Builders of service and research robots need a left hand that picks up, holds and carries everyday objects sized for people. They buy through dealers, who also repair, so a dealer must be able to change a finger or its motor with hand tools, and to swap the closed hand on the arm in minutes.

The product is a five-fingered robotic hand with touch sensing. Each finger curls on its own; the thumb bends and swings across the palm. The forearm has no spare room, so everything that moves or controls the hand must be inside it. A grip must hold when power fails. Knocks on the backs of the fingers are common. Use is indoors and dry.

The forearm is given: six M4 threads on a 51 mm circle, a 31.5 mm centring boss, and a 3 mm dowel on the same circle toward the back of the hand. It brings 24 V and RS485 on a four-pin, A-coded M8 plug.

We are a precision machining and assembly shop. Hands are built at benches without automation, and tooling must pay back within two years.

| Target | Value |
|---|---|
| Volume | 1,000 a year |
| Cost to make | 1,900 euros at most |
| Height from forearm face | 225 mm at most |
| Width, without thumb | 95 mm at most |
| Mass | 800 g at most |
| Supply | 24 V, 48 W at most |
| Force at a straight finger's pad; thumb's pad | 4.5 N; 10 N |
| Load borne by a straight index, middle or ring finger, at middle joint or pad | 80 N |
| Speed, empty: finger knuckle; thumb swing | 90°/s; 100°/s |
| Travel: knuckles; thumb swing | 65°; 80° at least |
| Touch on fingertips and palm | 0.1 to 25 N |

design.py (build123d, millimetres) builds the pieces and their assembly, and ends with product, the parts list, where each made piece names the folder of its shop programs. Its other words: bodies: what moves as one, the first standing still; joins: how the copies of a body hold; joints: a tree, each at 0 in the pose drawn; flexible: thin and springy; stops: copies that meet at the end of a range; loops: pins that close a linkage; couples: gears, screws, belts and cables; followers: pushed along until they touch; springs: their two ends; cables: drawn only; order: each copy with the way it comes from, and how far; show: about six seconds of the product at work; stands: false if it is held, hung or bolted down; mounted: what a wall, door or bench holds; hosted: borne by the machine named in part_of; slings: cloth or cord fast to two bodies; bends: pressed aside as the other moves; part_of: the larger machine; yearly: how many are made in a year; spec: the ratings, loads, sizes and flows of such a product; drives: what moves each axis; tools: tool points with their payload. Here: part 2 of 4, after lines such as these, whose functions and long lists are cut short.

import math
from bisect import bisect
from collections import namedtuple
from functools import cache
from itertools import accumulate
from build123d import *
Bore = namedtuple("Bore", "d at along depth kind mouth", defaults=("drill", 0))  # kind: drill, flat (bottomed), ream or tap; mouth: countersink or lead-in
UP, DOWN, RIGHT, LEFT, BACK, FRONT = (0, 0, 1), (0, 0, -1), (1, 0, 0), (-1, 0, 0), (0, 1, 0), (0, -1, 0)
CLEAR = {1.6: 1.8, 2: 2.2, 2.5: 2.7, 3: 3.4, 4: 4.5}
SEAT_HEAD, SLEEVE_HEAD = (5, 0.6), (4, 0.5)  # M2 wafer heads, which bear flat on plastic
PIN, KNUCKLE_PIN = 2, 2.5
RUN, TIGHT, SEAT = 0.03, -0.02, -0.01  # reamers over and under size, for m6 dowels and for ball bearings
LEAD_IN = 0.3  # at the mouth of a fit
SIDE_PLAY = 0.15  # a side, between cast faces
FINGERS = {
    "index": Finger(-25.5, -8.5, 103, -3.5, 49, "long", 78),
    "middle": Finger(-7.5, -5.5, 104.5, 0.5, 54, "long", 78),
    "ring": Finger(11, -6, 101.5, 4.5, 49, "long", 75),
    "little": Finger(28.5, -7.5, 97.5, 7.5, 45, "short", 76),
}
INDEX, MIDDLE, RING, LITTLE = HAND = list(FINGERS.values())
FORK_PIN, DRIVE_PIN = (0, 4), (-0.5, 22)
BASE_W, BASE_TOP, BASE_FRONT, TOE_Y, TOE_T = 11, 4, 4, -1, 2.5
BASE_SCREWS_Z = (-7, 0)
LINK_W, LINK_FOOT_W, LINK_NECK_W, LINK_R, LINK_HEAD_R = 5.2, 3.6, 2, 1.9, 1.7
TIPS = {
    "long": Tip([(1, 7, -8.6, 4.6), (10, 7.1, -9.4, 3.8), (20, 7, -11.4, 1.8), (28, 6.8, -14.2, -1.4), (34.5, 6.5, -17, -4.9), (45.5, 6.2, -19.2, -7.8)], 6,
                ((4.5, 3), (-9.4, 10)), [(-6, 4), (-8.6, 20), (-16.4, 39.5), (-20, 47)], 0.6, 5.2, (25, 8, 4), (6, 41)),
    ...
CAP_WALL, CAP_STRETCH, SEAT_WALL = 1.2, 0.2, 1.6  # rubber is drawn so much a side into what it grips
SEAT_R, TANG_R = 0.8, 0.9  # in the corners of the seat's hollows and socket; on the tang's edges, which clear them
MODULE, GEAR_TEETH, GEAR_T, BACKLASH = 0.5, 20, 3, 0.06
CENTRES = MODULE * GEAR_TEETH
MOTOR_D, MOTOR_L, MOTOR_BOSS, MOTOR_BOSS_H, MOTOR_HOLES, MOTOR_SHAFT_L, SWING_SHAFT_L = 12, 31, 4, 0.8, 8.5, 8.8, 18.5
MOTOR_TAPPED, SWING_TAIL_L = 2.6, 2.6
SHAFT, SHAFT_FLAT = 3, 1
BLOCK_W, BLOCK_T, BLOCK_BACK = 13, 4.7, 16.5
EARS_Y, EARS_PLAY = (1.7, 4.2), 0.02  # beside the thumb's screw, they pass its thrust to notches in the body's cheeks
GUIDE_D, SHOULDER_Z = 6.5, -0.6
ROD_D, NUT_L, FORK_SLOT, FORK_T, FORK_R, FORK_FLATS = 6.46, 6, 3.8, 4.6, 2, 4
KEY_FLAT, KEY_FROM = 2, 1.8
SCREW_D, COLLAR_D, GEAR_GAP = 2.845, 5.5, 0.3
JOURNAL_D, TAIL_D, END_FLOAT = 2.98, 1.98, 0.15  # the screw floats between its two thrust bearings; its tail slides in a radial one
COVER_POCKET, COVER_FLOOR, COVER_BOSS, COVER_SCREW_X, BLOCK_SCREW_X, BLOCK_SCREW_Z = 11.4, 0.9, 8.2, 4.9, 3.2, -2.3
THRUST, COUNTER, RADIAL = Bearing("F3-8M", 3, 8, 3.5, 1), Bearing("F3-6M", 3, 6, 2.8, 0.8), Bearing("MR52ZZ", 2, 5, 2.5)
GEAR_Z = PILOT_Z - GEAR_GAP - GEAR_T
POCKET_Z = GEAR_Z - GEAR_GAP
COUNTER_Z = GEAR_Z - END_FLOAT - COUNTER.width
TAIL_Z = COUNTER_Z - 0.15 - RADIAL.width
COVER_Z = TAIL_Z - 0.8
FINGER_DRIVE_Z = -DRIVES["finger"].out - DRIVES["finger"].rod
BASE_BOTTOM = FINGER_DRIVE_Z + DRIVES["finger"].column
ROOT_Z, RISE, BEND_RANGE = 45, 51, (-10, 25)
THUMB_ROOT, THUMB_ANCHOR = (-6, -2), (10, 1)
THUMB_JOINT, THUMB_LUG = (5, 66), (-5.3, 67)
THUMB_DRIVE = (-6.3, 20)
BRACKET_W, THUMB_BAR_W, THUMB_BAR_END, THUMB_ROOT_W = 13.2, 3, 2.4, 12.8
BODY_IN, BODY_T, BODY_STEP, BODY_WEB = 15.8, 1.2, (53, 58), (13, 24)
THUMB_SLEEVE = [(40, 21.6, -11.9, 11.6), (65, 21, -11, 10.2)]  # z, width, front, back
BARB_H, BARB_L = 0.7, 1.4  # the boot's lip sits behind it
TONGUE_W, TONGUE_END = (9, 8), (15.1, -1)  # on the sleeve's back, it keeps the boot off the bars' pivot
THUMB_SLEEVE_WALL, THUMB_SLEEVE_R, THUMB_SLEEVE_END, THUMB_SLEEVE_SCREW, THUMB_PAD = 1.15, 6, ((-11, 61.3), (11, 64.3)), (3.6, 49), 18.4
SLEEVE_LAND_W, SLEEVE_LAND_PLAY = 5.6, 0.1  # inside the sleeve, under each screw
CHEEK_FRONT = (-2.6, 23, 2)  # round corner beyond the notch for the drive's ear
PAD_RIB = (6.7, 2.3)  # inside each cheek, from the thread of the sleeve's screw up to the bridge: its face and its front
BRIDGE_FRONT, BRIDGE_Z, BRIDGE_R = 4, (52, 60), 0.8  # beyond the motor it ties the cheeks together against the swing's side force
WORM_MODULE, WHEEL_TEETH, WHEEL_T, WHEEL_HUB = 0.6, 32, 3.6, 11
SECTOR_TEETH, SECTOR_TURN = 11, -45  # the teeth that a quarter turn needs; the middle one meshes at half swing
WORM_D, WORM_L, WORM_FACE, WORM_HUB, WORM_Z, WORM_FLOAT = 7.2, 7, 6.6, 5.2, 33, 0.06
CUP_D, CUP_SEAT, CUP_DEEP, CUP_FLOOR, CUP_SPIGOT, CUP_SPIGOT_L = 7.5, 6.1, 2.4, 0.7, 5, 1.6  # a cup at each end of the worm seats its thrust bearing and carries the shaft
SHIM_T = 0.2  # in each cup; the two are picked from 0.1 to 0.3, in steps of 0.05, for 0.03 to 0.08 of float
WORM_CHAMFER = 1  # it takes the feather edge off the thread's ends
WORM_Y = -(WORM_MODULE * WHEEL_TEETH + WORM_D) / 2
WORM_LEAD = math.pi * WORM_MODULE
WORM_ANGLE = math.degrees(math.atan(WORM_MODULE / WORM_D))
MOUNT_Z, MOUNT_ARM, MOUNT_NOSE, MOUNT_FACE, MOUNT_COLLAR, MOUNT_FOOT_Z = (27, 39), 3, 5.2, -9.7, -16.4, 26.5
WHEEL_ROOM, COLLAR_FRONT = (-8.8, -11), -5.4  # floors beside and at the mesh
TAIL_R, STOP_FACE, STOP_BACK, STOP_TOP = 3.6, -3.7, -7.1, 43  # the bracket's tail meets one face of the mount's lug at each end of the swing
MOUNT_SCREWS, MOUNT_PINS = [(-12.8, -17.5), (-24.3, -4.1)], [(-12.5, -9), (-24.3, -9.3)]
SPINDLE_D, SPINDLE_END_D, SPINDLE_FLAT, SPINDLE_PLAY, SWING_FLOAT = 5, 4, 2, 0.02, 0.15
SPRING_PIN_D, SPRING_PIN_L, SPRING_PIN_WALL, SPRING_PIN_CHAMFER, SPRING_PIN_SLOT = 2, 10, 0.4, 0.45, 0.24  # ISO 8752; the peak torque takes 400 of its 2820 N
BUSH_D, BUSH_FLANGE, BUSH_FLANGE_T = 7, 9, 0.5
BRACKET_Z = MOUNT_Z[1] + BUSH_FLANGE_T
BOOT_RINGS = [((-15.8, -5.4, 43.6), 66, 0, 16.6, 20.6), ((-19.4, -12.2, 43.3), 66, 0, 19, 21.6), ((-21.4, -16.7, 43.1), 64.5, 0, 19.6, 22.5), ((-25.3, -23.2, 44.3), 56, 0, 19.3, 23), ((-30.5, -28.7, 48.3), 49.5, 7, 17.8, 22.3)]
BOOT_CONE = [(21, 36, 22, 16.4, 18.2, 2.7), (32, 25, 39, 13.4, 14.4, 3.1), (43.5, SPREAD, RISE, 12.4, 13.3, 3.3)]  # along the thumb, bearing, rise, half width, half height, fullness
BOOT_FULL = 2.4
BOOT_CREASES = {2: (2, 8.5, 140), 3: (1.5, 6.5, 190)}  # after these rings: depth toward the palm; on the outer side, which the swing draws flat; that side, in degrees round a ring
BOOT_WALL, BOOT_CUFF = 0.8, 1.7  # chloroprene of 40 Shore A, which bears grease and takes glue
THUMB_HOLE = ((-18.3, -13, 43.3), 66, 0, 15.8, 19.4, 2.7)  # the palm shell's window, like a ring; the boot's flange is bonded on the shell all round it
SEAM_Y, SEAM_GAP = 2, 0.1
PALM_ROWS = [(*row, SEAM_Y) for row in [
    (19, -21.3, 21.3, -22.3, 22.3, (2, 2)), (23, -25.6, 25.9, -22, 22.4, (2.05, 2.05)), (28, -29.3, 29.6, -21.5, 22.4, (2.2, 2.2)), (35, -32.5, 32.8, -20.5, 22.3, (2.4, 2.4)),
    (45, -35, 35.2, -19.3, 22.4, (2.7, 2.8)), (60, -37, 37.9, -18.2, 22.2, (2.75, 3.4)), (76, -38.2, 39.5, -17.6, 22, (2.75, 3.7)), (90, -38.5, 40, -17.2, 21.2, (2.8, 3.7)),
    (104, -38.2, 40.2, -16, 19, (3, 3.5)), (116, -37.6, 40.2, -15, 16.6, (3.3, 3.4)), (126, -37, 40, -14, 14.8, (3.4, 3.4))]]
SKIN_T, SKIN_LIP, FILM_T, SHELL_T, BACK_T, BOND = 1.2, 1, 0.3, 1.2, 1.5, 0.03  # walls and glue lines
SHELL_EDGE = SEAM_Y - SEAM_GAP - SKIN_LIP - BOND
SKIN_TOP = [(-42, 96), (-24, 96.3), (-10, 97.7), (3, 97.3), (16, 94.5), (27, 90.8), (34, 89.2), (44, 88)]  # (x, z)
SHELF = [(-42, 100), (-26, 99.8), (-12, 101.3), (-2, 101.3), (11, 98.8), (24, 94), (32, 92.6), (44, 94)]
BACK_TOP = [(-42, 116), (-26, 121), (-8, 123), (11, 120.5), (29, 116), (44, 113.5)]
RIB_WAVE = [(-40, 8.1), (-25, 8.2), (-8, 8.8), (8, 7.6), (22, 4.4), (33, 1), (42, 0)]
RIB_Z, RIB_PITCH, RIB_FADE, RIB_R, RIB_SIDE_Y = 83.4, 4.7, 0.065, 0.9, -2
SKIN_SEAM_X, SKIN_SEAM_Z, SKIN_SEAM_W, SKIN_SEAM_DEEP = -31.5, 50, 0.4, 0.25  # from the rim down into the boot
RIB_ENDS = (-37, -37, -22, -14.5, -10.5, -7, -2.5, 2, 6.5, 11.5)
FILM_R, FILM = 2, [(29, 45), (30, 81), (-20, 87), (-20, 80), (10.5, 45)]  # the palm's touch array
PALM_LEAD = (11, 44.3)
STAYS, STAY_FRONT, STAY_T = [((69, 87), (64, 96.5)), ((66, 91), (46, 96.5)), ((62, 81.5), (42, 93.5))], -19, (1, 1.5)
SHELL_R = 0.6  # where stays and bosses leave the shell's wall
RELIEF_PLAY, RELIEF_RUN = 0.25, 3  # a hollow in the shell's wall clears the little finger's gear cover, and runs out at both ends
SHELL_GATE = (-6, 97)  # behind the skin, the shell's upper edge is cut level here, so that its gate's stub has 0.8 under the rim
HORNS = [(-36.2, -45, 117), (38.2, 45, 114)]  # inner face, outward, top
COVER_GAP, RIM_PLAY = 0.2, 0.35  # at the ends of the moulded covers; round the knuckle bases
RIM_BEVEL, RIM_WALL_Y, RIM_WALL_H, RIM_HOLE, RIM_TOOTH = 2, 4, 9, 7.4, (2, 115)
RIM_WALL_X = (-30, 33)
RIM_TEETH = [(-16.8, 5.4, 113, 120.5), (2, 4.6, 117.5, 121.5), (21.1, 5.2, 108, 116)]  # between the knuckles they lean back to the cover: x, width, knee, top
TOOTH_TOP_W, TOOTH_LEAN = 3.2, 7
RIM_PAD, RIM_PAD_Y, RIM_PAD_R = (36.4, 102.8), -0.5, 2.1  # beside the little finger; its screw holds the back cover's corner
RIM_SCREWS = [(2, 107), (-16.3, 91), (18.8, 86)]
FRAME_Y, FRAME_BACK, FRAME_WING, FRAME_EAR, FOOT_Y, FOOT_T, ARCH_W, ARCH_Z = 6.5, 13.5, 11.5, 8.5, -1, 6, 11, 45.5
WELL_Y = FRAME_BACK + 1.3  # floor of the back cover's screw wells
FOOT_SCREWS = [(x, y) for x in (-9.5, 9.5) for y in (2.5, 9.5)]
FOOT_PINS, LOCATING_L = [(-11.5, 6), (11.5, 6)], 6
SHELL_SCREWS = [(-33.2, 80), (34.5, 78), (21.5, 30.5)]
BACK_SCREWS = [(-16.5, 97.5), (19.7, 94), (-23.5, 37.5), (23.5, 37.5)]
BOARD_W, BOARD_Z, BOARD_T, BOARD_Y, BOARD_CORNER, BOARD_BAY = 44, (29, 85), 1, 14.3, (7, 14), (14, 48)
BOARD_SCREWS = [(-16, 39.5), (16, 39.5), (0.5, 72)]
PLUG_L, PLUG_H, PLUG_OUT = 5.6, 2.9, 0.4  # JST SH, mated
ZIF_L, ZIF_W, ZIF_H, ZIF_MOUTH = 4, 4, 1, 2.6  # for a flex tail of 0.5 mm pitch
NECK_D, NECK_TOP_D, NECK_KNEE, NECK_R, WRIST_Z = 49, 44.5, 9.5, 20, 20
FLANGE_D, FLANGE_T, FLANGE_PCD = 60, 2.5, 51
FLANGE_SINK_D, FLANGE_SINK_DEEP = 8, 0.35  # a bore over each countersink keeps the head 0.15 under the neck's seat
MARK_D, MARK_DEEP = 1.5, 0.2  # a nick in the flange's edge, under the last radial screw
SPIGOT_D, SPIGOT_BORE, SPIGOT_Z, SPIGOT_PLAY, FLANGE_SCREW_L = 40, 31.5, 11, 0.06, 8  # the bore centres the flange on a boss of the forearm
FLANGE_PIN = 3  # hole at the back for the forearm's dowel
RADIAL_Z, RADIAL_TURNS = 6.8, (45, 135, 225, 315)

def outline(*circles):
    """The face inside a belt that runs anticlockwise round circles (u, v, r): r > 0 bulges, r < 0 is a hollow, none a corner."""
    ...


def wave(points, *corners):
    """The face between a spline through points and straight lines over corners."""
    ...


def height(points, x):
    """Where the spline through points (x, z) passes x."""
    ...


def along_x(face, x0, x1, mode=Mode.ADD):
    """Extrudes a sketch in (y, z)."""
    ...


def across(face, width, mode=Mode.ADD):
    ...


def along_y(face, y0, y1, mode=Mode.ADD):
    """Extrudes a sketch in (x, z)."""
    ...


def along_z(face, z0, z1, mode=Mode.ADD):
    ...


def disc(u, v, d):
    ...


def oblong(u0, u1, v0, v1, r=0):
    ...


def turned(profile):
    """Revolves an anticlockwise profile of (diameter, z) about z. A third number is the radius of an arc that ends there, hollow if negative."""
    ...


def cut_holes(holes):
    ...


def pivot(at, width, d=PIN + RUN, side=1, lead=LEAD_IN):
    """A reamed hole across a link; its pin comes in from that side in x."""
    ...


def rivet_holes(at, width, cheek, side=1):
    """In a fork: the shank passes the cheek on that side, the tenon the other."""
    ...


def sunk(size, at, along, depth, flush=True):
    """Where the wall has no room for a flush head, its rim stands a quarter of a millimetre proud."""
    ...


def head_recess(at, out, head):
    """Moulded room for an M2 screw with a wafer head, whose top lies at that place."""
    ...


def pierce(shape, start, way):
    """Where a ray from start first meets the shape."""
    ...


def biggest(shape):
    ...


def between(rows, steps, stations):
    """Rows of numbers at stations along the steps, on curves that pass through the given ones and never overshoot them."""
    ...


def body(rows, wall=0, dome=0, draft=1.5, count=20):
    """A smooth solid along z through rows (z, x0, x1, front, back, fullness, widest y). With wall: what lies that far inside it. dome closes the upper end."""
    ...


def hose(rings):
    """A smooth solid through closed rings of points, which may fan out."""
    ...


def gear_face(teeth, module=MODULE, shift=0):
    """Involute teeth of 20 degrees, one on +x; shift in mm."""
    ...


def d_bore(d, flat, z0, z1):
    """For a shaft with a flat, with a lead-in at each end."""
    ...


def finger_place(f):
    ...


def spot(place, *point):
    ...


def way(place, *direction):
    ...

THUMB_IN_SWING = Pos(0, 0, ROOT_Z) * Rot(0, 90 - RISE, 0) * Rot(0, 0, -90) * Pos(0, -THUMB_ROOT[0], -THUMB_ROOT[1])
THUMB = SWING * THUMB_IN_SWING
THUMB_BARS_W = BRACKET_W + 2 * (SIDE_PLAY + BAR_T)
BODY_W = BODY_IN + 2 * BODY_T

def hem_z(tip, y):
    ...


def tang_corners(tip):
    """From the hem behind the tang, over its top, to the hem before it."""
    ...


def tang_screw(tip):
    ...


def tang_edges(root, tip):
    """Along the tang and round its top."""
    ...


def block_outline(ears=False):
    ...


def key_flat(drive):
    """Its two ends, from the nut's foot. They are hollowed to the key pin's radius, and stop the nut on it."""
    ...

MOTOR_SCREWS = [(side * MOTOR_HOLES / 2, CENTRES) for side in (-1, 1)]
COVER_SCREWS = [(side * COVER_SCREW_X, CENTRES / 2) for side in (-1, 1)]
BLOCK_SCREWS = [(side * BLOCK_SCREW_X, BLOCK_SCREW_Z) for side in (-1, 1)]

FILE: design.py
COVER_HOLES = [Bore(3.5, (0, 0, POCKET_Z), DOWN, POCKET_Z - TAIL_Z + 2 * END_FLOAT, "flat"), Bore(COUNTER.outside + RUN, (0, 0, POCKET_Z), DOWN, POCKET_Z - COUNTER_Z, "ream", COUNTER.outside + 2 * LEAD_IN),
               Bore(RADIAL.outside + SEAT, (0, 0, COUNTER_Z), DOWN, COUNTER_Z - TAIL_Z, "ream", RADIAL.outside + 0.2),
               *(Bore(CLEAR[1.6], (*at, -BLOCK_T), DOWN, COVER_FLOOR - POCKET_Z - BLOCK_T) for at in COVER_SCREWS)]


def make_gear_cover():
    with BuildPart() as cover:
        along_z(block_outline(), POCKET_Z - COVER_FLOOR, -BLOCK_T)
        along_z(disc(0, 0, COVER_BOSS), COVER_Z, POCKET_Z)
        for y in (0, CENTRES):
            along_z(disc(0, y, COVER_POCKET), POCKET_Z, -BLOCK_T, Mode.SUBTRACT)
        cut_holes(COVER_HOLES)
    return cover.part


STEP_Z, COLLAR_Z = COUNTER_Z + COUNTER.washer, SHOULDER_Z - THRUST.width


def screw_profile(drive):
    """A pull goes from the collar to the thrust bearing; a push through collar and gear to the counter bearing."""
    top = drive.out + NUT_L
    return [(0, TAIL_Z), (TAIL_D - 0.4, TAIL_Z), (TAIL_D, TAIL_Z + 0.2), (TAIL_D, STEP_Z), (JOURNAL_D, STEP_Z), (JOURNAL_D, GEAR_Z + GEAR_T), (COLLAR_D, GEAR_Z + GEAR_T), (COLLAR_D, COLLAR_Z),
            (JOURNAL_D, COLLAR_Z), (JOURNAL_D, SHOULDER_Z), (SCREW_D, SHOULDER_Z + 0.2), (SCREW_D, top - 0.4), (SCREW_D - 0.8, top), (0, top)]


def make_lead_screw(drive):
    """No. 4-40 UNC: at 4.7 degrees it holds the grip without power."""
    with BuildPart() as screw:
        turned(screw_profile(drive))
        along_z(oblong(-2, 2, SHAFT_FLAT + 0.02, 2), STEP_Z, GEAR_Z + GEAR_T, Mode.SUBTRACT)
    return screw.part


def make_spur_gear():
    with BuildPart() as gear:
        along_z(gear_face(GEAR_TEETH), 0, GEAR_T)
        d_bore(SHAFT, SHAFT_FLAT, 0, GEAR_T)
    return gear.part


FORK_TOP = FORK_PIN[1] + FORK_T / 2


def rod_profile(drive):
    return [(0, -drive.rod), (ROD_D - 0.6, -drive.rod), (ROD_D, 0.3 - drive.rod), (ROD_D, FORK_TOP), (0, FORK_TOP)]


def rod_holes(drive):
    return [Bore(SCREW_D, (0, 0, -drive.rod), UP, NUT_L, "tap"), Bore(3, (0, 0, FORK_TOP), DOWN, FORK_TOP + drive.rod - NUT_L), pivot(FORK_PIN, ROD_D, PIN + TIGHT, lead=LEAD_IN / 2)]


def make_nut_rod(drive):
    """The lead screw's nut, its guide and the fork in one."""
    with BuildPart() as rod:
        turned(rod_profile(drive))
        with BuildSketch() as flats:
            add(oblong(-5, 5, -FORK_FLATS, FORK_TOP + 1))
            add(outline((FORK_T / 2, -FORK_FLATS), (FORK_T / 2 - FORK_R, FORK_TOP - FORK_R, FORK_R), (FORK_R - FORK_T / 2, FORK_TOP - FORK_R, FORK_R), (-FORK_T / 2, -FORK_FLATS)), mode=Mode.SUBTRACT)
        across(flats.face(), 8, Mode.SUBTRACT)
        across(oblong(-5, 5, 0, FORK_TOP + 1), FORK_SLOT, Mode.SUBTRACT)
        along_y(oblong(KEY_FLAT, 6, *(end - drive.rod for end in key_flat(drive)), PIN / 2), -5, 5, Mode.SUBTRACT)
        cut_holes(rod_holes(drive))
    return rod.part


def make_gearmotor(tapped=True):
    """Planetary gearhead, coreless motor and encoder; the shaft points down."""
    with BuildPart() as motor:
        turned([(0, -MOTOR_BOSS_H), (MOTOR_BOSS, -MOTOR_BOSS_H), (MOTOR_BOSS, 0), (MOTOR_D - 0.4, 0), (MOTOR_D, 0.2), (MOTOR_D, 8), (MOTOR_D - 0.6, 8.2), (MOTOR_D, 8.4),
                (MOTOR_D, MOTOR_L - 4), (MOTOR_D - 0.6, MOTOR_L - 4), (MOTOR_D - 0.6, MOTOR_L), (0, MOTOR_L)])
        cut_holes([Bore(SHAFT + 0.04, (0, 0, -MOTOR_BOSS_H), UP, 5), *(Bore(1.6, (x, y - CENTRES, 0), UP, MOTOR_TAPPED) for x, y in MOTOR_SCREWS if tapped)])
    return motor.part


def make_motor_shaft(length, flat_from, tail=0):
    """tail: so much of its end is turned down for a bearing."""
    end = [(TAIL_D - 0.4, -length), (TAIL_D, 0.2 - length), (TAIL_D, tail - length), (SHAFT, tail - length)] if tail else [(SHAFT - 0.4, -length), (SHAFT, 0.2 - length)]
    with BuildPart() as shaft:
        turned([(0, -length), *end, (SHAFT, 4.1), (0, 4.1)])
        along_z(oblong(-2, 2, SHAFT_FLAT + 0.02, 2), -length, -flat_from, Mode.SUBTRACT)
    return shaft.part


def hoop(bore, outside, z0, z1):
    turned([(bore, z0), (outside, z0), (outside, z1), (bore, z1)])


def make_inner_ring(b):
    """Of a thrust bearing, the shaft's washer."""
    with BuildPart() as ring:
        if b.washer:
            hoop(b.bore, b.outside - 0.2, b.width - b.washer, b.width)
        else:
            hoop(b.bore, b.bore + 0.33 * (b.outside - b.bore), 0, b.width)
    return ring.part


def make_outer_ring(b):
    """Of a thrust bearing, the housing's washer."""
    small, large = b.bore + 0.33 * (b.outside - b.bore) + 0.04, b.bore + 0.7 * (b.outside - b.bore)
    with BuildPart() as ring:
        if b.washer:
            hoop(b.bore + 0.2, b.outside, 0, b.washer)
            hoop(b.bore + 0.1, b.outside - 0.4, b.washer, b.width - b.washer - 0.01)
        else:
            hoop(large, b.outside, 0, b.width)
            hoop(small, large, 0.2, b.width - 0.2)
    return ring.part


def make_bush(bore):
    """Its flange lies under z = 0."""
    with BuildPart() as bush:
        hoop(bore + 0.01, BUSH_D, 0, MOUNT_ARM)
        hoop(bore + 0.01, BUSH_FLANGE, -BUSH_FLANGE_T, 0)
    return bush.part


# ---------------------------------------------------------------- thumb

THUMB_LUG_ON_TIP = (THUMB_LUG[0] - THUMB_JOINT[0], THUMB_LUG[1] - THUMB_JOINT[1])
THUMB_ROOT_HOLES = [pivot((0, 0), THUMB_ROOT_W, side=-1), pivot(THUMB_LUG_ON_TIP, THUMB_ROOT_W, side=-1), tang_screw(TIPS["thumb"])]


@cache
def thumb_root_outside():
    tip = TIPS["thumb"]
    with BuildPart() as root:
        across(outline((0, 0, 2.6), (2.2, hem_z(tip, 2.2)), (-12, hem_z(tip, -12)), (*THUMB_LUG_ON_TIP, 2.4)), THUMB_ROOT_W)
        across(outline(*tang_corners(tip), (-2, 2)), tip.tang_w)
        fillet(tang_edges(root, tip), TANG_R)
    return root.part


@cache
def thumb_root_slot():
    """For the drive link and the sensor lead."""
    with BuildPart() as slot:
        along_z(oblong(-LINK_W / 2 - SIDE_PLAY, LINK_W / 2 + SIDE_PLAY, -30, -6, 1.6), -5, 8)
    return slot.part


def make_thumb_root():
    with BuildPart() as root:
        add(thumb_root_outside())
        add(thumb_root_slot(), mode=Mode.SUBTRACT)
        cut_holes(THUMB_ROOT_HOLES)
    return root.part


BODY_BACK = THUMB_DRIVE[0] + BLOCK_BACK
DRIVE_SCREW_HOLES = [sunk(2, (x, BODY_BACK + BODY_T, THUMB_DRIVE[1] + z), FRONT, BODY_T, flush=False) for x, z in BLOCK_SCREWS]
BODY_HOLES = [*rivet_holes(THUMB_ROOT, BODY_W, BODY_T, -1), *rivet_holes(THUMB_JOINT, THUMB_BARS_W, BODY_T, -1), *DRIVE_SCREW_HOLES,
              *(Bore(2, (side * THUMB_PAD / 2, *THUMB_SLEEVE_SCREW), (-side, 0, 0), THUMB_PAD / 2 - PAD_RIB[0], "tap") for side in (1, -1))]
NOTCH_FLOOR, NOTCH_ENDS = THUMB_DRIVE[0] + EARS_Y[1] + 0.2, (THUMB_DRIVE[1] - BLOCK_T - EARS_PLAY, THUMB_DRIVE[1] + EARS_PLAY)


def body_plan(wide, narrow):
    """Seen from the back: the cheeks step in toward the tip joint."""
    return outline((-wide / 2, -10), (wide / 2, -10), (wide / 2, BODY_STEP[0] + (wide > BODY_IN)), (narrow / 2, BODY_STEP[1] + (wide > BODY_IN)), (narrow / 2, 75), (-narrow / 2, 75), (-narrow / 2, BODY_STEP[1] + (wide > BODY_IN)), (-wide / 2, BODY_STEP[0] + (wide > BODY_IN)))


@cache
def thumb_body_outside():
    back = BODY_BACK + BODY_T
    with BuildPart() as outside:
        across(outline((*THUMB_ROOT, 3.3), (back - 2, BODY_WEB[0] + 1.5, 2), (back - 2, BODY_WEB[1], 2), (16, 42, -10), (6, 60), (*THUMB_JOINT, 2.7), (0.7, 54), (-10, 39, -10), CHEEK_FRONT), BODY_W)
        along_y(body_plan(BODY_W, THUMB_BARS_W), -15, 15, Mode.INTERSECT)
        across(disc(*THUMB_SLEEVE_SCREW, 4.4), THUMB_PAD)
    return outside.part


@cache
def thumb_body_room():
    with BuildPart() as room:
        along_y(body_plan(BODY_IN, THUMB_BARS_W - 2 * BODY_T), -30, 15)
        across(oblong(BODY_BACK, 16, *BODY_WEB), BODY_W, Mode.SUBTRACT)
        for side in (1, -1):
            along_x(oblong(PAD_RIB[1], 16, THUMB_SLEEVE_SCREW[1] - 2.2, BRIDGE_Z[1]), *sorted((side * PAD_RIB[0], side * BODY_W / 2)), Mode.SUBTRACT)
        across(oblong(BRIDGE_FRONT, 16, *BRIDGE_Z, BRIDGE_R), BODY_W, Mode.SUBTRACT)
        fillet(room.edges(Select.NEW).filter_by(Axis.X, reverse=True), BRIDGE_R)
    return room.part


def make_thumb_body():
    with BuildPart() as thumb:
        add(thumb_body_outside())
        add(thumb_body_room(), mode=Mode.SUBTRACT)
        across(oblong(-15, NOTCH_FLOOR, *NOTCH_ENDS), 20, Mode.SUBTRACT)
        cut_holes(BODY_HOLES)
    return thumb.part


def sleeve_row(z):
    low, high = THUMB_SLEEVE
    return [a + (b - a) * (z - low[0]) / (high[0] - low[0]) for a, b in zip(low, high)]


def sleeve_body(wall, z0=THUMB_SLEEVE[0][0], z1=THUMB_SLEEVE[1][0]):
    return Solid.make_loft([(Plane.XY.offset(z) * oblong(wall - width / 2, width / 2 - wall, front + wall, back - wall, THUMB_SLEEVE_R - wall)).outer_wire() for z, width, front, back in map(sleeve_row, (z0, z1))])


def sleeve_barb():
    return sleeve_body(-BARB_H, z1=THUMB_SLEEVE[0][0] + BARB_L)


SLEEVE_SCREWS_AT = [((side * sleeve_row(THUMB_SLEEVE_SCREW[1])[1] / 2, *THUMB_SLEEVE_SCREW), (side, 0, 0)) for side in (1, -1)]


def beyond_sleeve():
    return outline(*THUMB_SLEEVE_END, (15, THUMB_SLEEVE_END[1][1]), (15, 70), (-15, 70), (-15, THUMB_SLEEVE_END[0][1]))


def sleeve_land(side):
    """It thickens the wall from the screw to the sleeve's end, and bears on the body's pad."""
    (y, z), half = THUMB_SLEEVE_SCREW, SLEEVE_LAND_W / 2
    wall = (sleeve_row(z)[1] - THUMB_PAD) / 2 - SLEEVE_LAND_PLAY
    rows = [(*sleeve_row(z - half)[:2], half), (*THUMB_SLEEVE[1][:2], half + 0.3)]
    return Solid.make_loft([(Plane.XY.offset(at) * oblong(*sorted((side * (width / 2 - wall), side * (width / 2 - 0.9))), y - reach, y + reach)).outer_wire() for at, width, reach in rows])


def make_thumb_sleeve():
    z, _, _, back = THUMB_SLEEVE[0]
    with BuildPart() as sleeve:
        add(sleeve_barb())
        along_z(oblong(-TONGUE_W[0] / 2 - BARB_H, TONGUE_W[0] / 2 + BARB_H, back, back + 1), z, z + BARB_L, Mode.SUBTRACT)
        add(sleeve_body(0))
        add(sleeve_body(THUMB_SLEEVE_WALL), mode=Mode.SUBTRACT)
        add([sleeve_land(side) for side in (1, -1)])
        loft([Plane.XY.offset(z) * oblong(-width / 2, width / 2, y - THUMB_SLEEVE_WALL, y) for width, (y, z) in zip(TONGUE_W, [(back, z), TONGUE_END])])
        across(beyond_sleeve(), 30, Mode.SUBTRACT)
        add([head_recess(*at, SLEEVE_HEAD) for at in SLEEVE_SCREWS_AT], mode=Mode.SUBTRACT)
    return sleeve.part


BRACKET_ANCHOR = spot(THUMB_IN_SWING, 0, *THUMB_ANCHOR)[::2]
BRACKET_HOLES = [Bore(PIN + RUN, (0, BODY_IN / 2 - SIDE_PLAY, ROOT_Z), FRONT, BODY_IN, "ream", PIN + 2 * LEAD_IN),
                 Bore(PIN + RUN, (BRACKET_ANCHOR[0], -BRACKET_W / 2, BRACKET_ANCHOR[1]), BACK, BRACKET_W, "ream", PIN + 2 * LEAD_IN),
                 Bore(SPINDLE_D, (0, 0, BRACKET_Z), UP, 9.4, "ream", SPINDLE_D + 0.5)]


def make_thumb_bracket():
    with BuildPart() as bracket:
        along_y(outline((1 - TAIL_R, BRACKET_Z + 1, 1), (8.5, BRACKET_Z - 2, -2), (*BRACKET_ANCHOR, 2.6), (0, ROOT_Z, TAIL_R)), -BRACKET_W / 2, BRACKET_W / 2)
        along_y(disc(0, ROOT_Z, 5.6), SIDE_PLAY - BODY_IN / 2, BODY_IN / 2 - SIDE_PLAY)
        cut_holes(BRACKET_HOLES)
    return bracket.part


ARM_Z = (MOUNT_Z[0] + MOUNT_ARM, MOUNT_Z[1] - MOUNT_ARM)
SPINDLE_Z, SPINDLE_STEP = (MOUNT_Z[0] - BUSH_FLANGE_T, ROOT_Z + 3), ARM_Z[0] + 0.3
SPINDLE_PROFILE = [(0, SPINDLE_Z[0]), *((d - SPINDLE_PLAY - less, z) for d, less, z in (
    (SPINDLE_END_D, 0.6, SPINDLE_Z[0]), (SPINDLE_END_D, 0, SPINDLE_Z[0] + 0.3), (SPINDLE_END_D, 0, SPINDLE_STEP), (SPINDLE_D, 0, SPINDLE_STEP + 0.5),
    (SPINDLE_D, 0, SPINDLE_Z[1] - 0.3), (SPINDLE_D, 0.6, SPINDLE_Z[1]))), (0, SPINDLE_Z[1])]
SPINDLE_HOLE = Bore(PIN + RUN, spot(Rot(0, 0, -SECTOR_TURN), 0, SPINDLE_D / 2, ROOT_Z), way(Rot(0, 0, -SECTOR_TURN), *FRONT), SPINDLE_D, "ream", PIN + 2 * LEAD_IN)


def cross_hole(d, z=0):
    """For the spring pin, beside the flat that lines its two holes up."""
    return Bore(SPRING_PIN_D, (-d / 2, 0, z), RIGHT, d, "drill", SPRING_PIN_D + 2 * LEAD_IN)


def make_swing_spindle():
    """It belongs to the thumb. The wheel, pinned to it between the mount's arms, keeps it in its bushes."""
    with BuildPart() as spindle:
        turned(SPINDLE_PROFILE)
        along_z(oblong(-3, 3, SPINDLE_FLAT + 0.02, 3), ARM_Z[0], ARM_Z[1], Mode.SUBTRACT)
        cut_holes([SPINDLE_HOLE, cross_hole(SPINDLE_D, WORM_Z)])
    return spindle.part


WHEEL_L = ARM_Z[1] - ARM_Z[0] - 2 * SWING_FLOAT


def throat_shift(z):
    """Off its middle plane the wheel's teeth stand so much further out, and wrap the worm."""
    return math.hypot(WORM_D / 2, z) - WORM_D / 2


def sector_outline():
    half, far = 180 * SECTOR_TEETH / WHEEL_TEETH, WORM_MODULE * WHEEL_TEETH / 2
    corner = lambda r, turn: tuple(Vector(0, -r).rotate(Axis.Z, turn))[:2]
    r = 1.6
    x = WHEEL_HUB / 2 + r  # beside the hub the flanks stand square to the pin
    y = (r - x * math.cos(math.radians(half))) / math.sin(math.radians(half))
    return outline((0, 0, WHEEL_HUB / 2), (-x, y, -r), corner(far + 4, -half), corner(far + 4, 0), corner(far + 4, half), (x, y, -r))


def make_worm_wheel():
    """A throated sector, which meets the worm along a line. Its hub lies under the mount's upper arm, and sets the spindle's end play."""
    twist = lambda z: math.degrees(z * math.tan(math.radians(WORM_ANGLE)) / (WORM_MODULE * WHEEL_TEETH / 2))
    with BuildPart() as wheel:
        loft([Pos(0, 0, z) * Rot(0, 0, twist(z)) * gear_face(WHEEL_TEETH, WORM_MODULE, throat_shift(z)) for z in (WHEEL_T * k / 4 for k in range(-2, 3))])
        along_z(sector_outline(), -WHEEL_T, WHEEL_T, Mode.INTERSECT)
        Cylinder(WHEEL_HUB / 2, WHEEL_L)
        d_bore(SPINDLE_D, SPINDLE_FLAT, -WHEEL_L / 2, WHEEL_L / 2)
        cut_holes([cross_hole(WHEEL_HUB)])
    return wheel.part


WORM_TIP, WORM_ROOT = WORM_D + 2 * WORM_MODULE, WORM_D - 2.5 * WORM_MODULE
WORM_PROFILE = [(0, -WORM_L / 2), (WORM_HUB, -WORM_L / 2), (WORM_HUB, -WORM_FACE / 2), (WORM_TIP, WORM_CHAMFER - WORM_FACE / 2), (WORM_TIP, WORM_FACE / 2 - WORM_CHAMFER), (WORM_HUB, WORM_FACE / 2), (WORM_HUB, WORM_L / 2), (0, WORM_L / 2)]


def worm_gap(d):
    """The width of the thread's groove at a diameter."""
    return WORM_LEAD / 2 + BACKLASH / 2 + (d - WORM_D) * math.tan(math.radians(20))


def make_worm():
    """One right-hand start, case hardened; it floats on the motor's D shaft between two thrust bearings."""
    over = WORM_TIP + 0.4
    groove = Plane.XZ * Face(Wire.make_polygon([(WORM_ROOT / 2, -worm_gap(WORM_ROOT) / 2), (over / 2, -worm_gap(over) / 2), (over / 2, worm_gap(over) / 2), (WORM_ROOT / 2, worm_gap(WORM_ROOT) / 2)]))
    turn = Solid.sweep(groove, Wire([Edge.make_helix(WORM_LEAD, WORM_LEAD, WORM_D / 2)]), is_frenet=True)
    with BuildPart() as worm:
        turned(WORM_PROFILE)
        for k in range(-3, 3):
            add(Pos(0, 0, k * WORM_LEAD) * turn, mode=Mode.SUBTRACT)
        d_bore(SHAFT, SHAFT_FLAT, -WORM_L / 2, WORM_L / 2)
    return worm.part


CUP_TOP = CUP_FLOOR + CUP_DEEP
CUP_OUTSIDE = [(CUP_SPIGOT - RUN - 2 * LEAD_IN, -CUP_SPIGOT_L), (CUP_SPIGOT - RUN, LEAD_IN - CUP_SPIGOT_L), (CUP_SPIGOT - RUN, 0), (CUP_D, 0), (CUP_D, CUP_TOP - LEAD_IN), (CUP_D - 2 * LEAD_IN, CUP_TOP)]


def cup_holes(journal):
    return [Bore(CUP_SEAT, (0, 0, CUP_TOP), DOWN, CUP_DEEP, "flat", CUP_SEAT + LEAD_IN), Bore(journal + RUN, (0, 0, -CUP_SPIGOT_L), UP, CUP_SPIGOT_L + CUP_FLOOR, "ream", journal + LEAD_IN)]


def make_bearing_cup(journal):
    """Its floor backs the whole of the bearing's washer, and the worm's thrust holds its shoulder on the mount."""
    with BuildPart() as cup:
        turned([(0, -CUP_SPIGOT_L), *CUP_OUTSIDE, (0, CUP_TOP)])
        cut_holes(cup_holes(journal))
    return cup.part


MOUNT_GAP = (WORM_L + WORM_FLOAT) / 2 + COUNTER.width + SHIM_T + CUP_FLOOR
MOUNT_END = MOUNT_GAP + 2.5
MOUNT_BACK = WORM_Y - MOTOR_D / 2 - 3
MOUNT_SET_X = (MOUNT_FACE + MOUNT_COLLAR) / 2
MOUNT_HOLES = [Bore(BUSH_D + SEAT, (0, 0, MOUNT_Z[1]), DOWN, MOUNT_Z[1] - MOUNT_Z[0], "ream", BUSH_D + 2 * LEAD_IN),
               Bore(BUSH_D + SEAT, (0, 0, MOUNT_Z[0]), UP, MOUNT_ARM, "ream", BUSH_D + 2 * LEAD_IN),
               Bore(MOTOR_D + RUN, (MOUNT_COLLAR, WORM_Y, WORM_Z), RIGHT, MOUNT_FACE - MOUNT_COLLAR, "ream", MOTOR_D + 2 * LEAD_IN),
               Bore(CUP_SPIGOT, (MOUNT_FACE, WORM_Y, WORM_Z), RIGHT, MOUNT_END - MOUNT_FACE, "ream", CUP_SPIGOT + 2 * LEAD_IN),
               Bore(2.5, (MOUNT_SET_X, MOUNT_BACK, WORM_Z), BACK, 3.5, "tap"), *(Bore(3, (*at, WRIST_Z), UP, depth, "tap") for at, depth in zip(MOUNT_SCREWS, (5.8, MOUNT_FOOT_Z - WRIST_Z))),
               *(Bore(PIN + RUN, (*at, WRIST_Z), UP, 4.5, "ream", PIN + 2 * LEAD_IN) for at in MOUNT_PINS)]


def make_thumb_mount():
    (low, high), r, far = MOUNT_Z, 1.7, WORM_Y - 4
    (back, front), (inner, outer) = MOUNT_SCREWS, MOUNT_PINS
    with BuildPart() as mount:
        along_z(outline((0, 0, MOUNT_NOSE), (MOUNT_FACE, STOP_FACE), (MOUNT_FACE, MOUNT_BACK), (-MOUNT_GAP, MOUNT_BACK), (r - MOUNT_GAP, WHEEL_ROOM[0] - r, -r), (MOUNT_GAP - r, WHEEL_ROOM[0] - r, -r),
                        (MOUNT_GAP, far), (MOUNT_END, far), (MOUNT_END, STOP_BACK - 1)), low, high)
        along_x(oblong(WHEEL_ROOM[1], 8, *ARM_Z), -MOUNT_GAP, MOUNT_GAP, Mode.SUBTRACT)
        along_x(oblong(WHEEL_ROOM[0], 8, *ARM_Z), MOUNT_FACE, 10, Mode.SUBTRACT)
        along_z(oblong(MOUNT_COLLAR, MOUNT_FACE, MOUNT_BACK, COLLAR_FRONT), MOUNT_FOOT_Z - 0.7, high + 1.2)
        along_z(oblong(MOUNT_FACE, STOP_FACE, STOP_BACK, STOP_FACE), high, STOP_TOP)
        along_z(outline((*back, 3), (*inner, 2.6), (*front, 3), (*outer, 2.6)), WRIST_Z, MOUNT_FOOT_Z)
        cut_holes(MOUNT_HOLES)
    return mount.part


def ring_plane(x, y, z, bearing, rise):
    a, b = math.radians(bearing), math.radians(rise)
    return Plane((x, y, z), (math.sin(a), -math.cos(a), 0), (-math.cos(a) * math.cos(b), -math.sin(a) * math.cos(b), math.sin(b)))


def boot_ring(x, y, z, bearing, rise, wide, high, n, inner=0, outer=0, side=0):
    """Points round a full oval, drawn in by a crease's two depths."""
    plane = ring_plane(x, y, z, bearing, rise)
    reach = lambda t: (abs(math.cos(t) / wide) ** n + abs(math.sin(t) / high) ** n) ** (-1 / n) - inner - (outer - inner) * math.cos((t - math.radians(side)) / 2) ** 8
    return [plane.from_local_coords(Vector(reach(math.radians(turn)), 0).rotate(Axis.Z, turn)) for turn in range(-90, 271, 10)]

@cache
def boot_rings():
    """Two ring folds with round crests and narrow creases fan out from the palm; an elbow and a cone along the thumb follow."""
    rows = [*((*centre, *rest, BOOT_FULL) for centre, *rest in BOOT_RINGS), *((*spot(THUMB, 0, 0, z), *rest) for z, *rest in BOOT_CONE)]
    steps, stations, depths = [math.dist(a[:3], b[:3]) for a, b in zip(rows, rows[1:])], [], []
    for k, step in enumerate(steps):
        count, (inner, outer, side) = (20, BOOT_CREASES[k]) if k in BOOT_CREASES else (round(step / 1.1), (0, 0, 0))
        for a in (2 * math.pi * i / count for i in range(count)):
            stations.append(sum(steps[:k]) + step * (a + (k in BOOT_CREASES) * (0.6 * math.sin(a) + 0.22 * math.sin(2 * a))) / (2 * math.pi))
            depths.append((inner * math.sin(a / 2) ** 2, outer * math.sin(a / 2) ** 2, side))
    return [boot_ring(*row, *depth) for row, depth in zip(between(rows, steps, [*stations, sum(steps)]), [*depths, ()])]


@cache
def boot_body(share):
    """What lies that share of the wall inside the boot. The wall thickens to the cuff."""
    rings, last = boot_rings(), len(boot_rings()) - 1

    def inside(i, k):
        ring, wall = rings[i], BOOT_WALL + (BOOT_CUFF - BOOT_WALL) * max(1 - (last - i) / 8, 0)
        along = rings[min(i + 3, last)][k] - rings[max(i - 3, 0)][k] if 0 < i < last else (ring[18] - ring[0]).cross(ring[27] - ring[9])
        return ring[k] - share * wall * (ring[k % 36 + 1] - ring[(k - 1) % 36]).cross(along).normalized()

    return hose([[inside(i, k) for k in range(37)] for i in range(last + 1)])


def thumb_hole():
    centre, bearing, rise, *oval = THUMB_HOLE
    out, points = ring_plane(*centre, bearing, rise).z_dir * 12, boot_ring(*centre, bearing, rise, *oval)
    return Solid.extrude(Face(Wire([Edge.make_spline([p - out for p in points[:-1]], periodic=True)])), out * 2)


@cache
def boot_room():
    """Down to the flange, which lies in the skin's place."""
    with BuildPart() as room:
        add(boot_body(1))
        add(palm_body(0), mode=Mode.SUBTRACT)
        add(thumb_hole() & palm_body(-0.2))
        add([THUMB * sleeve_body(CAP_STRETCH), THUMB * sleeve_body(-BARB_H, THUMB_SLEEVE[0][0] - 0.5, THUMB_SLEEVE[0][0] + BARB_L)])
    return room.part


def make_thumb_boot():
    with BuildPart() as boot:
        add(boot_body(0))
        add(palm_body(SKIN_T), mode=Mode.SUBTRACT)
        add(boot_room(), mode=Mode.SUBTRACT)
    return boot.part


# ---------------------------------------------------------------- palm


@cache
def palm_body(wall):
    return body(PALM_ROWS, wall, count=24)


def palm_point(x, z):
    """On the front of the palm."""
    return pierce(palm_body(0), (x, -60, z), BACK)


@cache
def front_zone(lip=0, gap=BOND):
    """What the skin covers, and the palm shell up to the skin's lip."""
    with BuildPart() as zone:
        along_y(wave([(x, z - gap) for x, z in SKIN_TOP], (SKIN_TOP[-1][0], WRIST_Z + gap), (SKIN_TOP[0][0], WRIST_Z + gap)), -30, SEAM_Y - SEAM_GAP - lip)
    return zone.part


def rib(k):
    """A half-round rib that follows the rim's wave, from the little finger's side toward the thumb."""
    z = lambda x: RIB_Z - k * RIB_PITCH + height(RIB_WAVE, x) * (1 - k * RIB_FADE)
    half = pierce(palm_body(0), (60, RIB_SIDE_Y, z(PALM_ROWS[-1][2])), LEFT).X
    first, last = math.pi / 2, math.asin(RIB_ENDS[k] / half)
    path = Edge.make_spline([palm_point(x, z(x)) for i in range(15) for x in [half * math.sin(first + (last - first) * i / 14)]])
    rings, count = [], round(path.length / 1.2)
    for i in range(count + 1):
        share = (1 - math.cos(math.pi * i / count)) / 4 + i / count / 2
        end = min(min(share, 1 - share) * path.length / (2 * RIB_R), 1)
        r = RIB_R * (0.3 + 0.7 * math.sqrt(1 - (1 - end) ** 2))
        plane = Plane(path @ share, Vector(UP).cross(path % share), path % share)
        rings.append([plane.from_local_coords(Vector(-r, 0).rotate(Axis.Z, turn)) for turn in range(0, 361, 30)])
    return hose(rings)


@cache
def skin_outside():
    with BuildPart() as skin:
        add(palm_body(0))
        add([rib(k) for k in range(len(RIB_ENDS))])
    return skin.part


@cache
def skin_room():
    """For the shell and the touch array. Along the seam a lip stays, which hooks behind the shell's edge."""
    with BuildPart() as recess:
        add(palm_body(SKIN_T - FILM_T))
        along_y(outline(*((x, z, FILM_R + 0.3) for x, z in FILM)), -30, 0, Mode.INTERSECT)
    with BuildPart() as room:
        add(palm_body(SKIN_T))
        along_y(oblong(-50, 50, 0, 130), SEAM_Y - SEAM_GAP - SKIN_LIP, 30, Mode.SUBTRACT)
        add(palm_body(SKIN_T + SHELL_T - 0.2))
        add(recess.part)
    return room.part


def make_palm_skin():
    with BuildPart() as seam:
        along_y(oblong(SKIN_SEAM_X - SKIN_SEAM_W / 2, SKIN_SEAM_X + SKIN_SEAM_W / 2, SKIN_SEAM_Z, 110), -30, 0)
        add(palm_body(SKIN_SEAM_DEEP), mode=Mode.SUBTRACT)
    with BuildPart() as skin:
        add(skin_outside())
        add(seam.part, mode=Mode.SUBTRACT)
        add(front_zone(), mode=Mode.INTERSECT)
        add(skin_room(), mode=Mode.SUBTRACT)
        add(boot_body(0), mode=Mode.SUBTRACT)
    return skin.part


def make_palm_array():
    with BuildPart() as array:
        add(palm_body(SKIN_T - FILM_T + BOND))
        along_y(outline(*((x, z, FILM_R) for x, z in FILM)), -30, 0, Mode.INTERSECT)
        add(palm_body(SKIN_T), mode=Mode.SUBTRACT)
    return array.part


def peg(at, y0, y1, d0, d1):
    """A drafted boss or core pin along y."""
    return Solid.make_cone(d0 / 2, d1 / 2, abs(y1 - y0), Plane((at[0], y0, at[1]), z_dir=(0, y1 - y0, 0)))


def shell_bosses():
    """The two upper ones stand close to the side wall, and a web joins them to it."""
    web = lambda x, z, y, half: (Plane.XZ.offset(-y) * oblong(*sorted((x, 1.2 * x)), z - half, z + half)).outer_wire()
    return [*(peg(at, FRAME_Y, -25, 4.4, 5.2) for at in SHELL_SCREWS), *(Solid.make_loft([web(*at, SHELL_EDGE - 0.2, 2), web(*at, -25, 2.45)]) for at in SHELL_SCREWS[:2])]


def shell_stays():
    stays = []
    for spans, neighbours in zip(STAYS, zip(HAND, HAND[1:])):
        x = lambda z: sum(f.x + (z - f.z) * math.tan(math.radians(f.fan)) for f in neighbours) / 2
        stays += [Solid.make_loft([Wire.make_polygon([(x(z) + side * thick / 2, y, z) for z, side in ((low, -1), (low, 1), (high, 1), (high, -1))])
                                   for (low, high), y, thick in zip(spans, (FRAME_Y, STAY_FRONT), STAY_T)])]
    return stays


def shell_pins():
    return [peg(at, FRAME_Y + 1, -2.5, 1.9, 1.66) for at in SHELL_SCREWS]


def shell_windows():
    """For the thumb, and for the touch array's lead."""
    return [thumb_hole(), peg(PALM_LEAD, -6, -25, 3, 3.6)]


def shell_relief():
    """Round the nose of the little finger's gear cover and drive block."""
    d, low = BLOCK_W + 2 * RELIEF_PLAY, POCKET_Z - COVER_FLOOR
    with BuildPart() as relief:
        turned([(0, low - RELIEF_RUN), (COVER_POCKET, low - RELIEF_RUN), (d, low), (d, 0), (COVER_POCKET, RELIEF_RUN), (0, RELIEF_RUN)])
    return finger_place(LITTLE) * Pos(0, 0, FINGER_DRIVE_Z) * relief.part


def make_palm_shell():
    with BuildPart() as shell:
        add(palm_body(SKIN_T + BOND))
        add(front_zone(SKIN_LIP + BOND, COVER_GAP), mode=Mode.INTERSECT)
        add(palm_body(SKIN_T + SHELL_T), mode=Mode.SUBTRACT)
        add([boss & palm_body(SKIN_T + SHELL_T / 2) for boss in shell_bosses() + shell_stays()])
        inside = max(shell.faces(), key=lambda face: len(face.inner_wires()))
        fillet([edge for root in inside.inner_wires() for edge in root.edges() if edge.center().Y < SHELL_EDGE - SHELL_R], SHELL_R)
        add([*shell_pins(), *shell_windows(), shell_relief()], mode=Mode.SUBTRACT)
        along_z(oblong(-45, 45, -30, 10), SHELL_GATE[1], 110, Mode.SUBTRACT)
    return shell.part


@cache
def back_zone():
    with BuildPart() as zone:
        along_y(wave(BACK_TOP, (BACK_TOP[-1][0], WRIST_Z + COVER_GAP), (BACK_TOP[0][0], WRIST_Z + COVER_GAP)), SEAM_Y + SEAM_GAP, 30)
    return zone.part


def back_bosses():
    (x, z), face = RIM_PAD, SEAM_Y + SEAM_GAP
    corner = Solid.make_loft([(Plane.XZ.offset(-y) * oblong(x - half, 45, z - half, z + half, 1.2)).outer_wire() for y, half in ((face, 1.65), (25, 1.9))])
    return [*(peg(at, FRAME_BACK, 25, 6.6, 7) for at in BACK_SCREWS), peg(RIM_TOOTH, FRAME_Y, 25, 4.4, 5), corner]


def back_wells():
    return [*(peg(at, WELL_Y, 26, 4.4, 4.8) for at in BACK_SCREWS), *(peg(at, FRAME_BACK, WELL_Y, CLEAR[2], CLEAR[2] + 0.05) for at in BACK_SCREWS)]


def back_pins():
    return [peg(RIM_TOOTH, FRAME_Y - 1, 15.2, 1.9, 1.66), peg(RIM_PAD, SEAM_Y - 1, 9.5, 1.4, 1.22)]


def make_back_cover():
    with BuildPart() as cover:
        add(palm_body(0))
        add(back_zone(), mode=Mode.INTERSECT)
        add(palm_body(BACK_T), mode=Mode.SUBTRACT)
        add([boss & palm_body(BACK_T / 2) for boss in back_bosses()])
        add(back_wells() + back_pins(), mode=Mode.SUBTRACT)
    return cover.part


def on_finger(f, face):
    """A sketch in a finger's (x, z), laid into the palm's."""
    return Pos(f.x, f.z) * Rot(0, 0, -f.fan) * face


RIM_HOLES = [*(sunk(2, (x, RIM_WALL_Y, z), BACK, FRAME_Y - RIM_WALL_Y, flush=k == 0) for k, (x, z) in enumerate(RIM_SCREWS)), Bore(2.4, (RIM_TOOTH[0], RIM_WALL_Y, RIM_TOOTH[1]), BACK, FRAME_Y - RIM_WALL_Y),
             sunk(1.6, (RIM_PAD[0], RIM_PAD_Y, RIM_PAD[1]), BACK, SEAM_Y - RIM_PAD_Y, flush=False)]


def rim_bevel():
    """The bevel along the shelf's front edge."""
    wires = []
    for i in range(17):
        x = 1.2 + 37.9 * math.sin(math.radians(-78 + 156 * i / 16))
        top = palm_point(x, height(SHELF, x) - 1) + Vector(0, 0, 1)
        out = palm_point(x + 0.1, top.Z - 1) - palm_point(x - 0.1, top.Z - 1)
        out, up = Vector(out.Y, -out.X, 0).normalized(), Vector(UP)
        drop = RIM_BEVEL * (1 if 0 < i < 16 else 0.2)
        wires.append(Wire.make_polygon([top - up * (drop + 1) + out, top + up + out, top - out * (drop + 1) + up]))
    return Solid.make_loft(wires)


@cache
def rim_slots():
    """For the knuckle bases, and before them for the forks."""
    with BuildPart() as slots:
        for f in FINGERS.values():
            half, step = BASE_W / 2 + RIM_PLAY, BASE_FRONT - RIM_PLAY
            face = outline((2 - RIM_HOLE / 2, 2 - RIM_HOLE / 2, 2), (RIM_HOLE / 2 - 2, 2 - RIM_HOLE / 2, 2), (RIM_HOLE / 2, step), (half, step), (half, 20), (-half, 20), (-half, step), (-RIM_HOLE / 2, step))
            add(finger_place(f) * Solid.extrude(Plane.XY.offset(-9) * face, (0, 0, 30)))
    return slots.part


@cache
def rim_outside():
    with BuildPart() as wall:  # behind the shelf, between the knuckle bases
        along_y(wave([(x, z + RIM_WALL_H) for x, z in SHELF], *SKIN_TOP[::-1]), RIM_WALL_Y, FRAME_Y)
        along_y(wave([(x, z + 0.2) for x, z in SHELF], *SKIN_TOP[::-1]), SEAM_Y - 1, RIM_WALL_Y)
        along_y(oblong(*RIM_WALL_X, 80, 125), -5, 10, Mode.INTERSECT)
        for x, z in RIM_SCREWS[1:]:
            along_y(outline((x, z, 2.3), (x + 0.1, height(SHELF, x) - 3, 2.3)), RIM_WALL_Y, FRAME_Y)
        for x, width, knee, top in RIM_TEETH:
            rows = [(height(SHELF, x) + 1, width, 0), (knee, width, 0), (top, TOOTH_TOP_W, TOOTH_LEAN)]
            loft([Plane.XY.offset(z) * oblong(x - wide / 2, x + wide / 2, RIM_WALL_Y + back, FRAME_Y + back) for z, wide, back in rows], ruled=True)
    with BuildPart() as profile:
        along_y(wave(SHELF, (SHELF[-1][0], 80), (SHELF[0][0], 80)), -30, SEAM_Y - SEAM_GAP)
        for inner, outer, top in HORNS:
            along_x(outline((SEAM_Y - SEAM_GAP, 85), (SEAM_Y - SEAM_GAP, top), (-2.8, top - 6), (-8, height(SHELF, inner) + 3.5, -4), (-8, 85)), *sorted((inner, outer)))
        along_y(wave(SKIN_TOP, (46, 88), (46, 70), (-46, 70), (-46, 96)), -31, 5, Mode.SUBTRACT)
    with BuildPart() as rim:
        add(palm_body(0))
        add(profile.part, mode=Mode.INTERSECT)
        add(rim_bevel(), mode=Mode.SUBTRACT)
        add(wall.part)
    return rim.part


@cache
def rim_casting():
    (x, z), r, horn = RIM_PAD, RIM_PAD_R, HORNS[1][0] + 0.5
    with BuildPart() as rim:
        add(rim_outside())
        add(rim_slots(), mode=Mode.SUBTRACT)
        along_y(outline((x - 1.3, 91), (horn, 91), (horn, z + r), (x - r + 0.6, z + r - 0.6, 0.6), (x - r, z - 1.3), (x - 1.3, z - r)), RIM_PAD_Y, SEAM_Y - SEAM_GAP)
    return biggest(rim.part)


def make_knuckle_rim():
    with BuildPart() as rim:
        add(rim_casting())
        cut_holes(RIM_HOLES)
    return rim.part


def frame_back(f):
    """The frame is thinner behind the two outer fingers, where the cover curves in."""
    return FRAME_WING if abs(f.x) > 20 else FRAME_BACK


def finger_screws(f, spots):
    return [(spot(finger_place(f), x, 0, z)[0], frame_back(f), spot(finger_place(f), x, 0, z)[2]) for x, z in spots]


HOUSING_SCREW_HOLES = [sunk(2, at, FRONT, 4) for f in HAND for at in finger_screws(f, [(x, FINGER_DRIVE_Z + z) for x, z in BLOCK_SCREWS])]
BASE_SCREW_HOLES = [sunk(2.5, at, FRONT, 4) for f in HAND for at in finger_screws(f, [(0, z) for z in BASE_SCREWS_Z])]
FRAME_HOLES = [*HOUSING_SCREW_HOLES, *BASE_SCREW_HOLES,
               *(Bore(2, (x, FRAME_BACK, z), FRONT, FRAME_BACK - FRAME_Y, "tap") for x, z in RIM_SCREWS + BACK_SCREWS),
               *(Bore(2, (x, BOARD_Y, z), FRONT, BOARD_Y - FRAME_Y, "tap") for x, z in BOARD_SCREWS),
               *(Bore(2.4, (x, FRAME_EAR, z), FRONT, FRAME_EAR - FRAME_Y) for x, z in SHELL_SCREWS),
               *(Bore(3, (x, y, WRIST_Z), UP, FOOT_T, "tap") for x, y in FOOT_SCREWS),
               *(Bore(PIN + RUN, (x, y, WRIST_Z), UP, FOOT_T, "ream", PIN + 2 * LEAD_IN) for x, y in FOOT_PINS)]


def make_palm_frame():
    arch, foot = ARCH_W / 2, 13.5
    left, right, low = SHELL_SCREWS
    with BuildPart() as frame:
        along_y(outline((arch, WRIST_Z), (foot, WRIST_Z), (foot + 2.2, 25.6, -2.2), (*low, 2.6), (24.5, 37.5, 3), (29, 60), (right[0] - 0.2, 72.5, -2.2), (*right, 2.3), (right[0] + 1.6, 83.3, -2.2),
                        (33, 98, 2), (6, 108.5, 2), (-1.5, 108.5, 2), (-31.3, 104.5, 2), (left[0] - 1.3, 85.5, -2.2), (*left, 2.3), (left[0] + 0.4, 74.5, -2.2), (-29.5, 56), (-24, 37.5, 3), (-foot - 2.2, 25.6, -2.2), (-foot, WRIST_Z),
                        (-arch, WRIST_Z), (3 - arch, ARCH_Z - 3, -3), (arch - 3, ARCH_Z - 3, -3)), FRAME_Y, FRAME_BACK)
        for side in (1, -1):
            along_y(oblong(*sorted((side * arch, side * foot)), WRIST_Z, WRIST_Z + FOOT_T - 0.5), FOOT_Y, FRAME_Y)
        along_y(outline((-40, 42), (-17, 44.4, 2.2), (-17, 62, 2.2), (-20.6, 88), (-20.6, 115), (-40, 115)), FRAME_WING, 20, Mode.SUBTRACT)
        along_y(outline((40, 42), (40, 115), (23.6, 115), (22.4, 88), (16.8, 54, 2.2), (16.8, 44.4, 2.2)), FRAME_WING, 20, Mode.SUBTRACT)
        for x, z in SHELL_SCREWS:
            along_y(outline((x, z, 2.5), (x * 1.3, z - (z < 40) * 8, 4)), FRAME_EAR, 20, Mode.SUBTRACT)
        for at in BOARD_SCREWS:
            along_y(disc(*at, 4.6), FRAME_BACK, BOARD_Y)
        for f in FINGERS.values():
            seat, groove = f.y + BLOCK_BACK, math.sqrt((MOTOR_D / 2 + 0.2) ** 2 - (FRAME_Y - f.y - CENTRES) ** 2)
            pocket = lambda width, z0, z1: on_finger(f, oblong(-width / 2 - 5 * (f is INDEX), width / 2 + 5 * (f is LITTLE), z0, z1, 1.6))  # the outer ones are open
            along_y(pocket(BLOCK_W + 0.1, FINGER_DRIVE_Z + POCKET_Z - COVER_FLOOR - 1.6, FINGER_DRIVE_Z + 1.6), 0, seat, Mode.SUBTRACT)
            along_y(on_finger(f, oblong(-groove, groove, FINGER_DRIVE_Z, BASE_BOTTOM)), 0, seat, Mode.SUBTRACT)
            along_y(pocket(BASE_W + 0.1, BASE_BOTTOM - 1.6, 15), 0, seat, Mode.SUBTRACT)
            along_y(on_finger(f, oblong(-3, 3, FINGER_DRIVE_Z + 5, BASE_BOTTOM - 0.5, 2.2)), 0, 20, Mode.SUBTRACT)  # window for the motor's lead
        cut_holes(FRAME_HOLES)
    return frame.part


def board_outline():
    """With a bay, through which the leads come up from the palm."""
    half, (low, high), (dx, dz), bay, top = BOARD_W / 2, BOARD_Z, BOARD_CORNER, BOARD_BAY[0] / 2, BOARD_BAY[1]
    return [(dx - half, low), (-bay, low), (-bay, top), (bay, top), (bay, low), (half - dx, low), (half, low + dz), (half, high), (-half, high), (-half, low + dz)]


BOARD = Plane((0, BOARD_Y, 0), LEFT, BACK).location  # parts face the back cover


def make_controller_board():
    with BuildPart() as board:
        along_z(outline(*board_outline()), 0, BOARD_T)
        cut_holes(Bore(CLEAR[2], (-x, z, 0), UP, BOARD_T) for x, z in BOARD_SCREWS)
    return board.part


def socket_place(at, turn):
    """On the board's edge, with x out of its mouth."""
    return BOARD * Pos(-at[0], at[1], BOARD_T) * Rot(0, 0, 180 - turn)


def make_connector(ways):
    with BuildPart() as connector:
        along_z(oblong(PLUG_OUT - PLUG_L, -0.9, -ways / 2 - 1, ways / 2 + 1), 0, PLUG_H)
        along_z(oblong(-0.9, PLUG_OUT, -ways / 2 - 0.5, ways / 2 + 0.5), 0.2, PLUG_H - 0.2)
    return connector.part


def make_flex_socket():
    """A ZIF socket with its flap shut."""
    with BuildPart() as socket:
        along_z(oblong(1.2 - ZIF_L, 0, -ZIF_W / 2, ZIF_W / 2), 0, ZIF_H)
        along_z(oblong(-ZIF_L, 1.2 - ZIF_L, 0.3 - ZIF_W / 2, ZIF_W / 2 - 0.3), 0, ZIF_H)
        along_z(oblong(-0.2, 0, -ZIF_MOUTH / 2, ZIF_MOUTH / 2), ZIF_H / 2 - 0.2, ZIF_H / 2 + 0.2, Mode.SUBTRACT)
    return socket.part


# ---------------------------------------------------------------- wrist


def radial(turn, r):
    return spot(Rot(0, 0, turn), r, 0, RADIAL_Z), way(Rot(0, 0, turn), *LEFT)


FLANGE_SCREWS_AT = [spot(Rot(0, 0, 60 * k), FLANGE_PCD / 2, 0, 0)[:2] for k in range(6)]
FLANGE_SCREW_HOLES = [Bore(CLEAR[4], (*at, z), DOWN, z, "drill", FLANGE_SINK_D - 2 * LEAD_IN) for at in FLANGE_SCREWS_AT for z in [FLANGE_T - FLANGE_SINK_DEEP - LEAD_IN]]
MARK_AT = radial(RADIAL_TURNS[-1], (FLANGE_D + MARK_D) / 2 - MARK_DEEP)[0][:2]
FLANGE_HOLES = [*(Bore(FLANGE_SINK_D, (*at, FLANGE_T), DOWN, FLANGE_SINK_DEEP, "flat") for at in FLANGE_SCREWS_AT), *FLANGE_SCREW_HOLES, Bore(FLANGE_PIN, (0, FLANGE_PCD / 2, FLANGE_T), DOWN, FLANGE_T, "ream"),
                *(Bore(3, *radial(turn, SPIGOT_D / 2), (SPIGOT_D - SPIGOT_BORE) / 2 + 0.2, "tap") for turn in RADIAL_TURNS)]
FLANGE_PROFILE = [(SPIGOT_BORE, 0.5), (SPIGOT_BORE + 1, 0), (FLANGE_D - 0.6, 0), (FLANGE_D, 0.3), (FLANGE_D, FLANGE_T - 0.3), (FLANGE_D - 0.6, FLANGE_T), (SPIGOT_D - SPIGOT_PLAY, FLANGE_T),
                  (SPIGOT_D - SPIGOT_PLAY, SPIGOT_Z - 0.5), (SPIGOT_D - SPIGOT_PLAY - 1, SPIGOT_Z), (SPIGOT_BORE, SPIGOT_Z)]
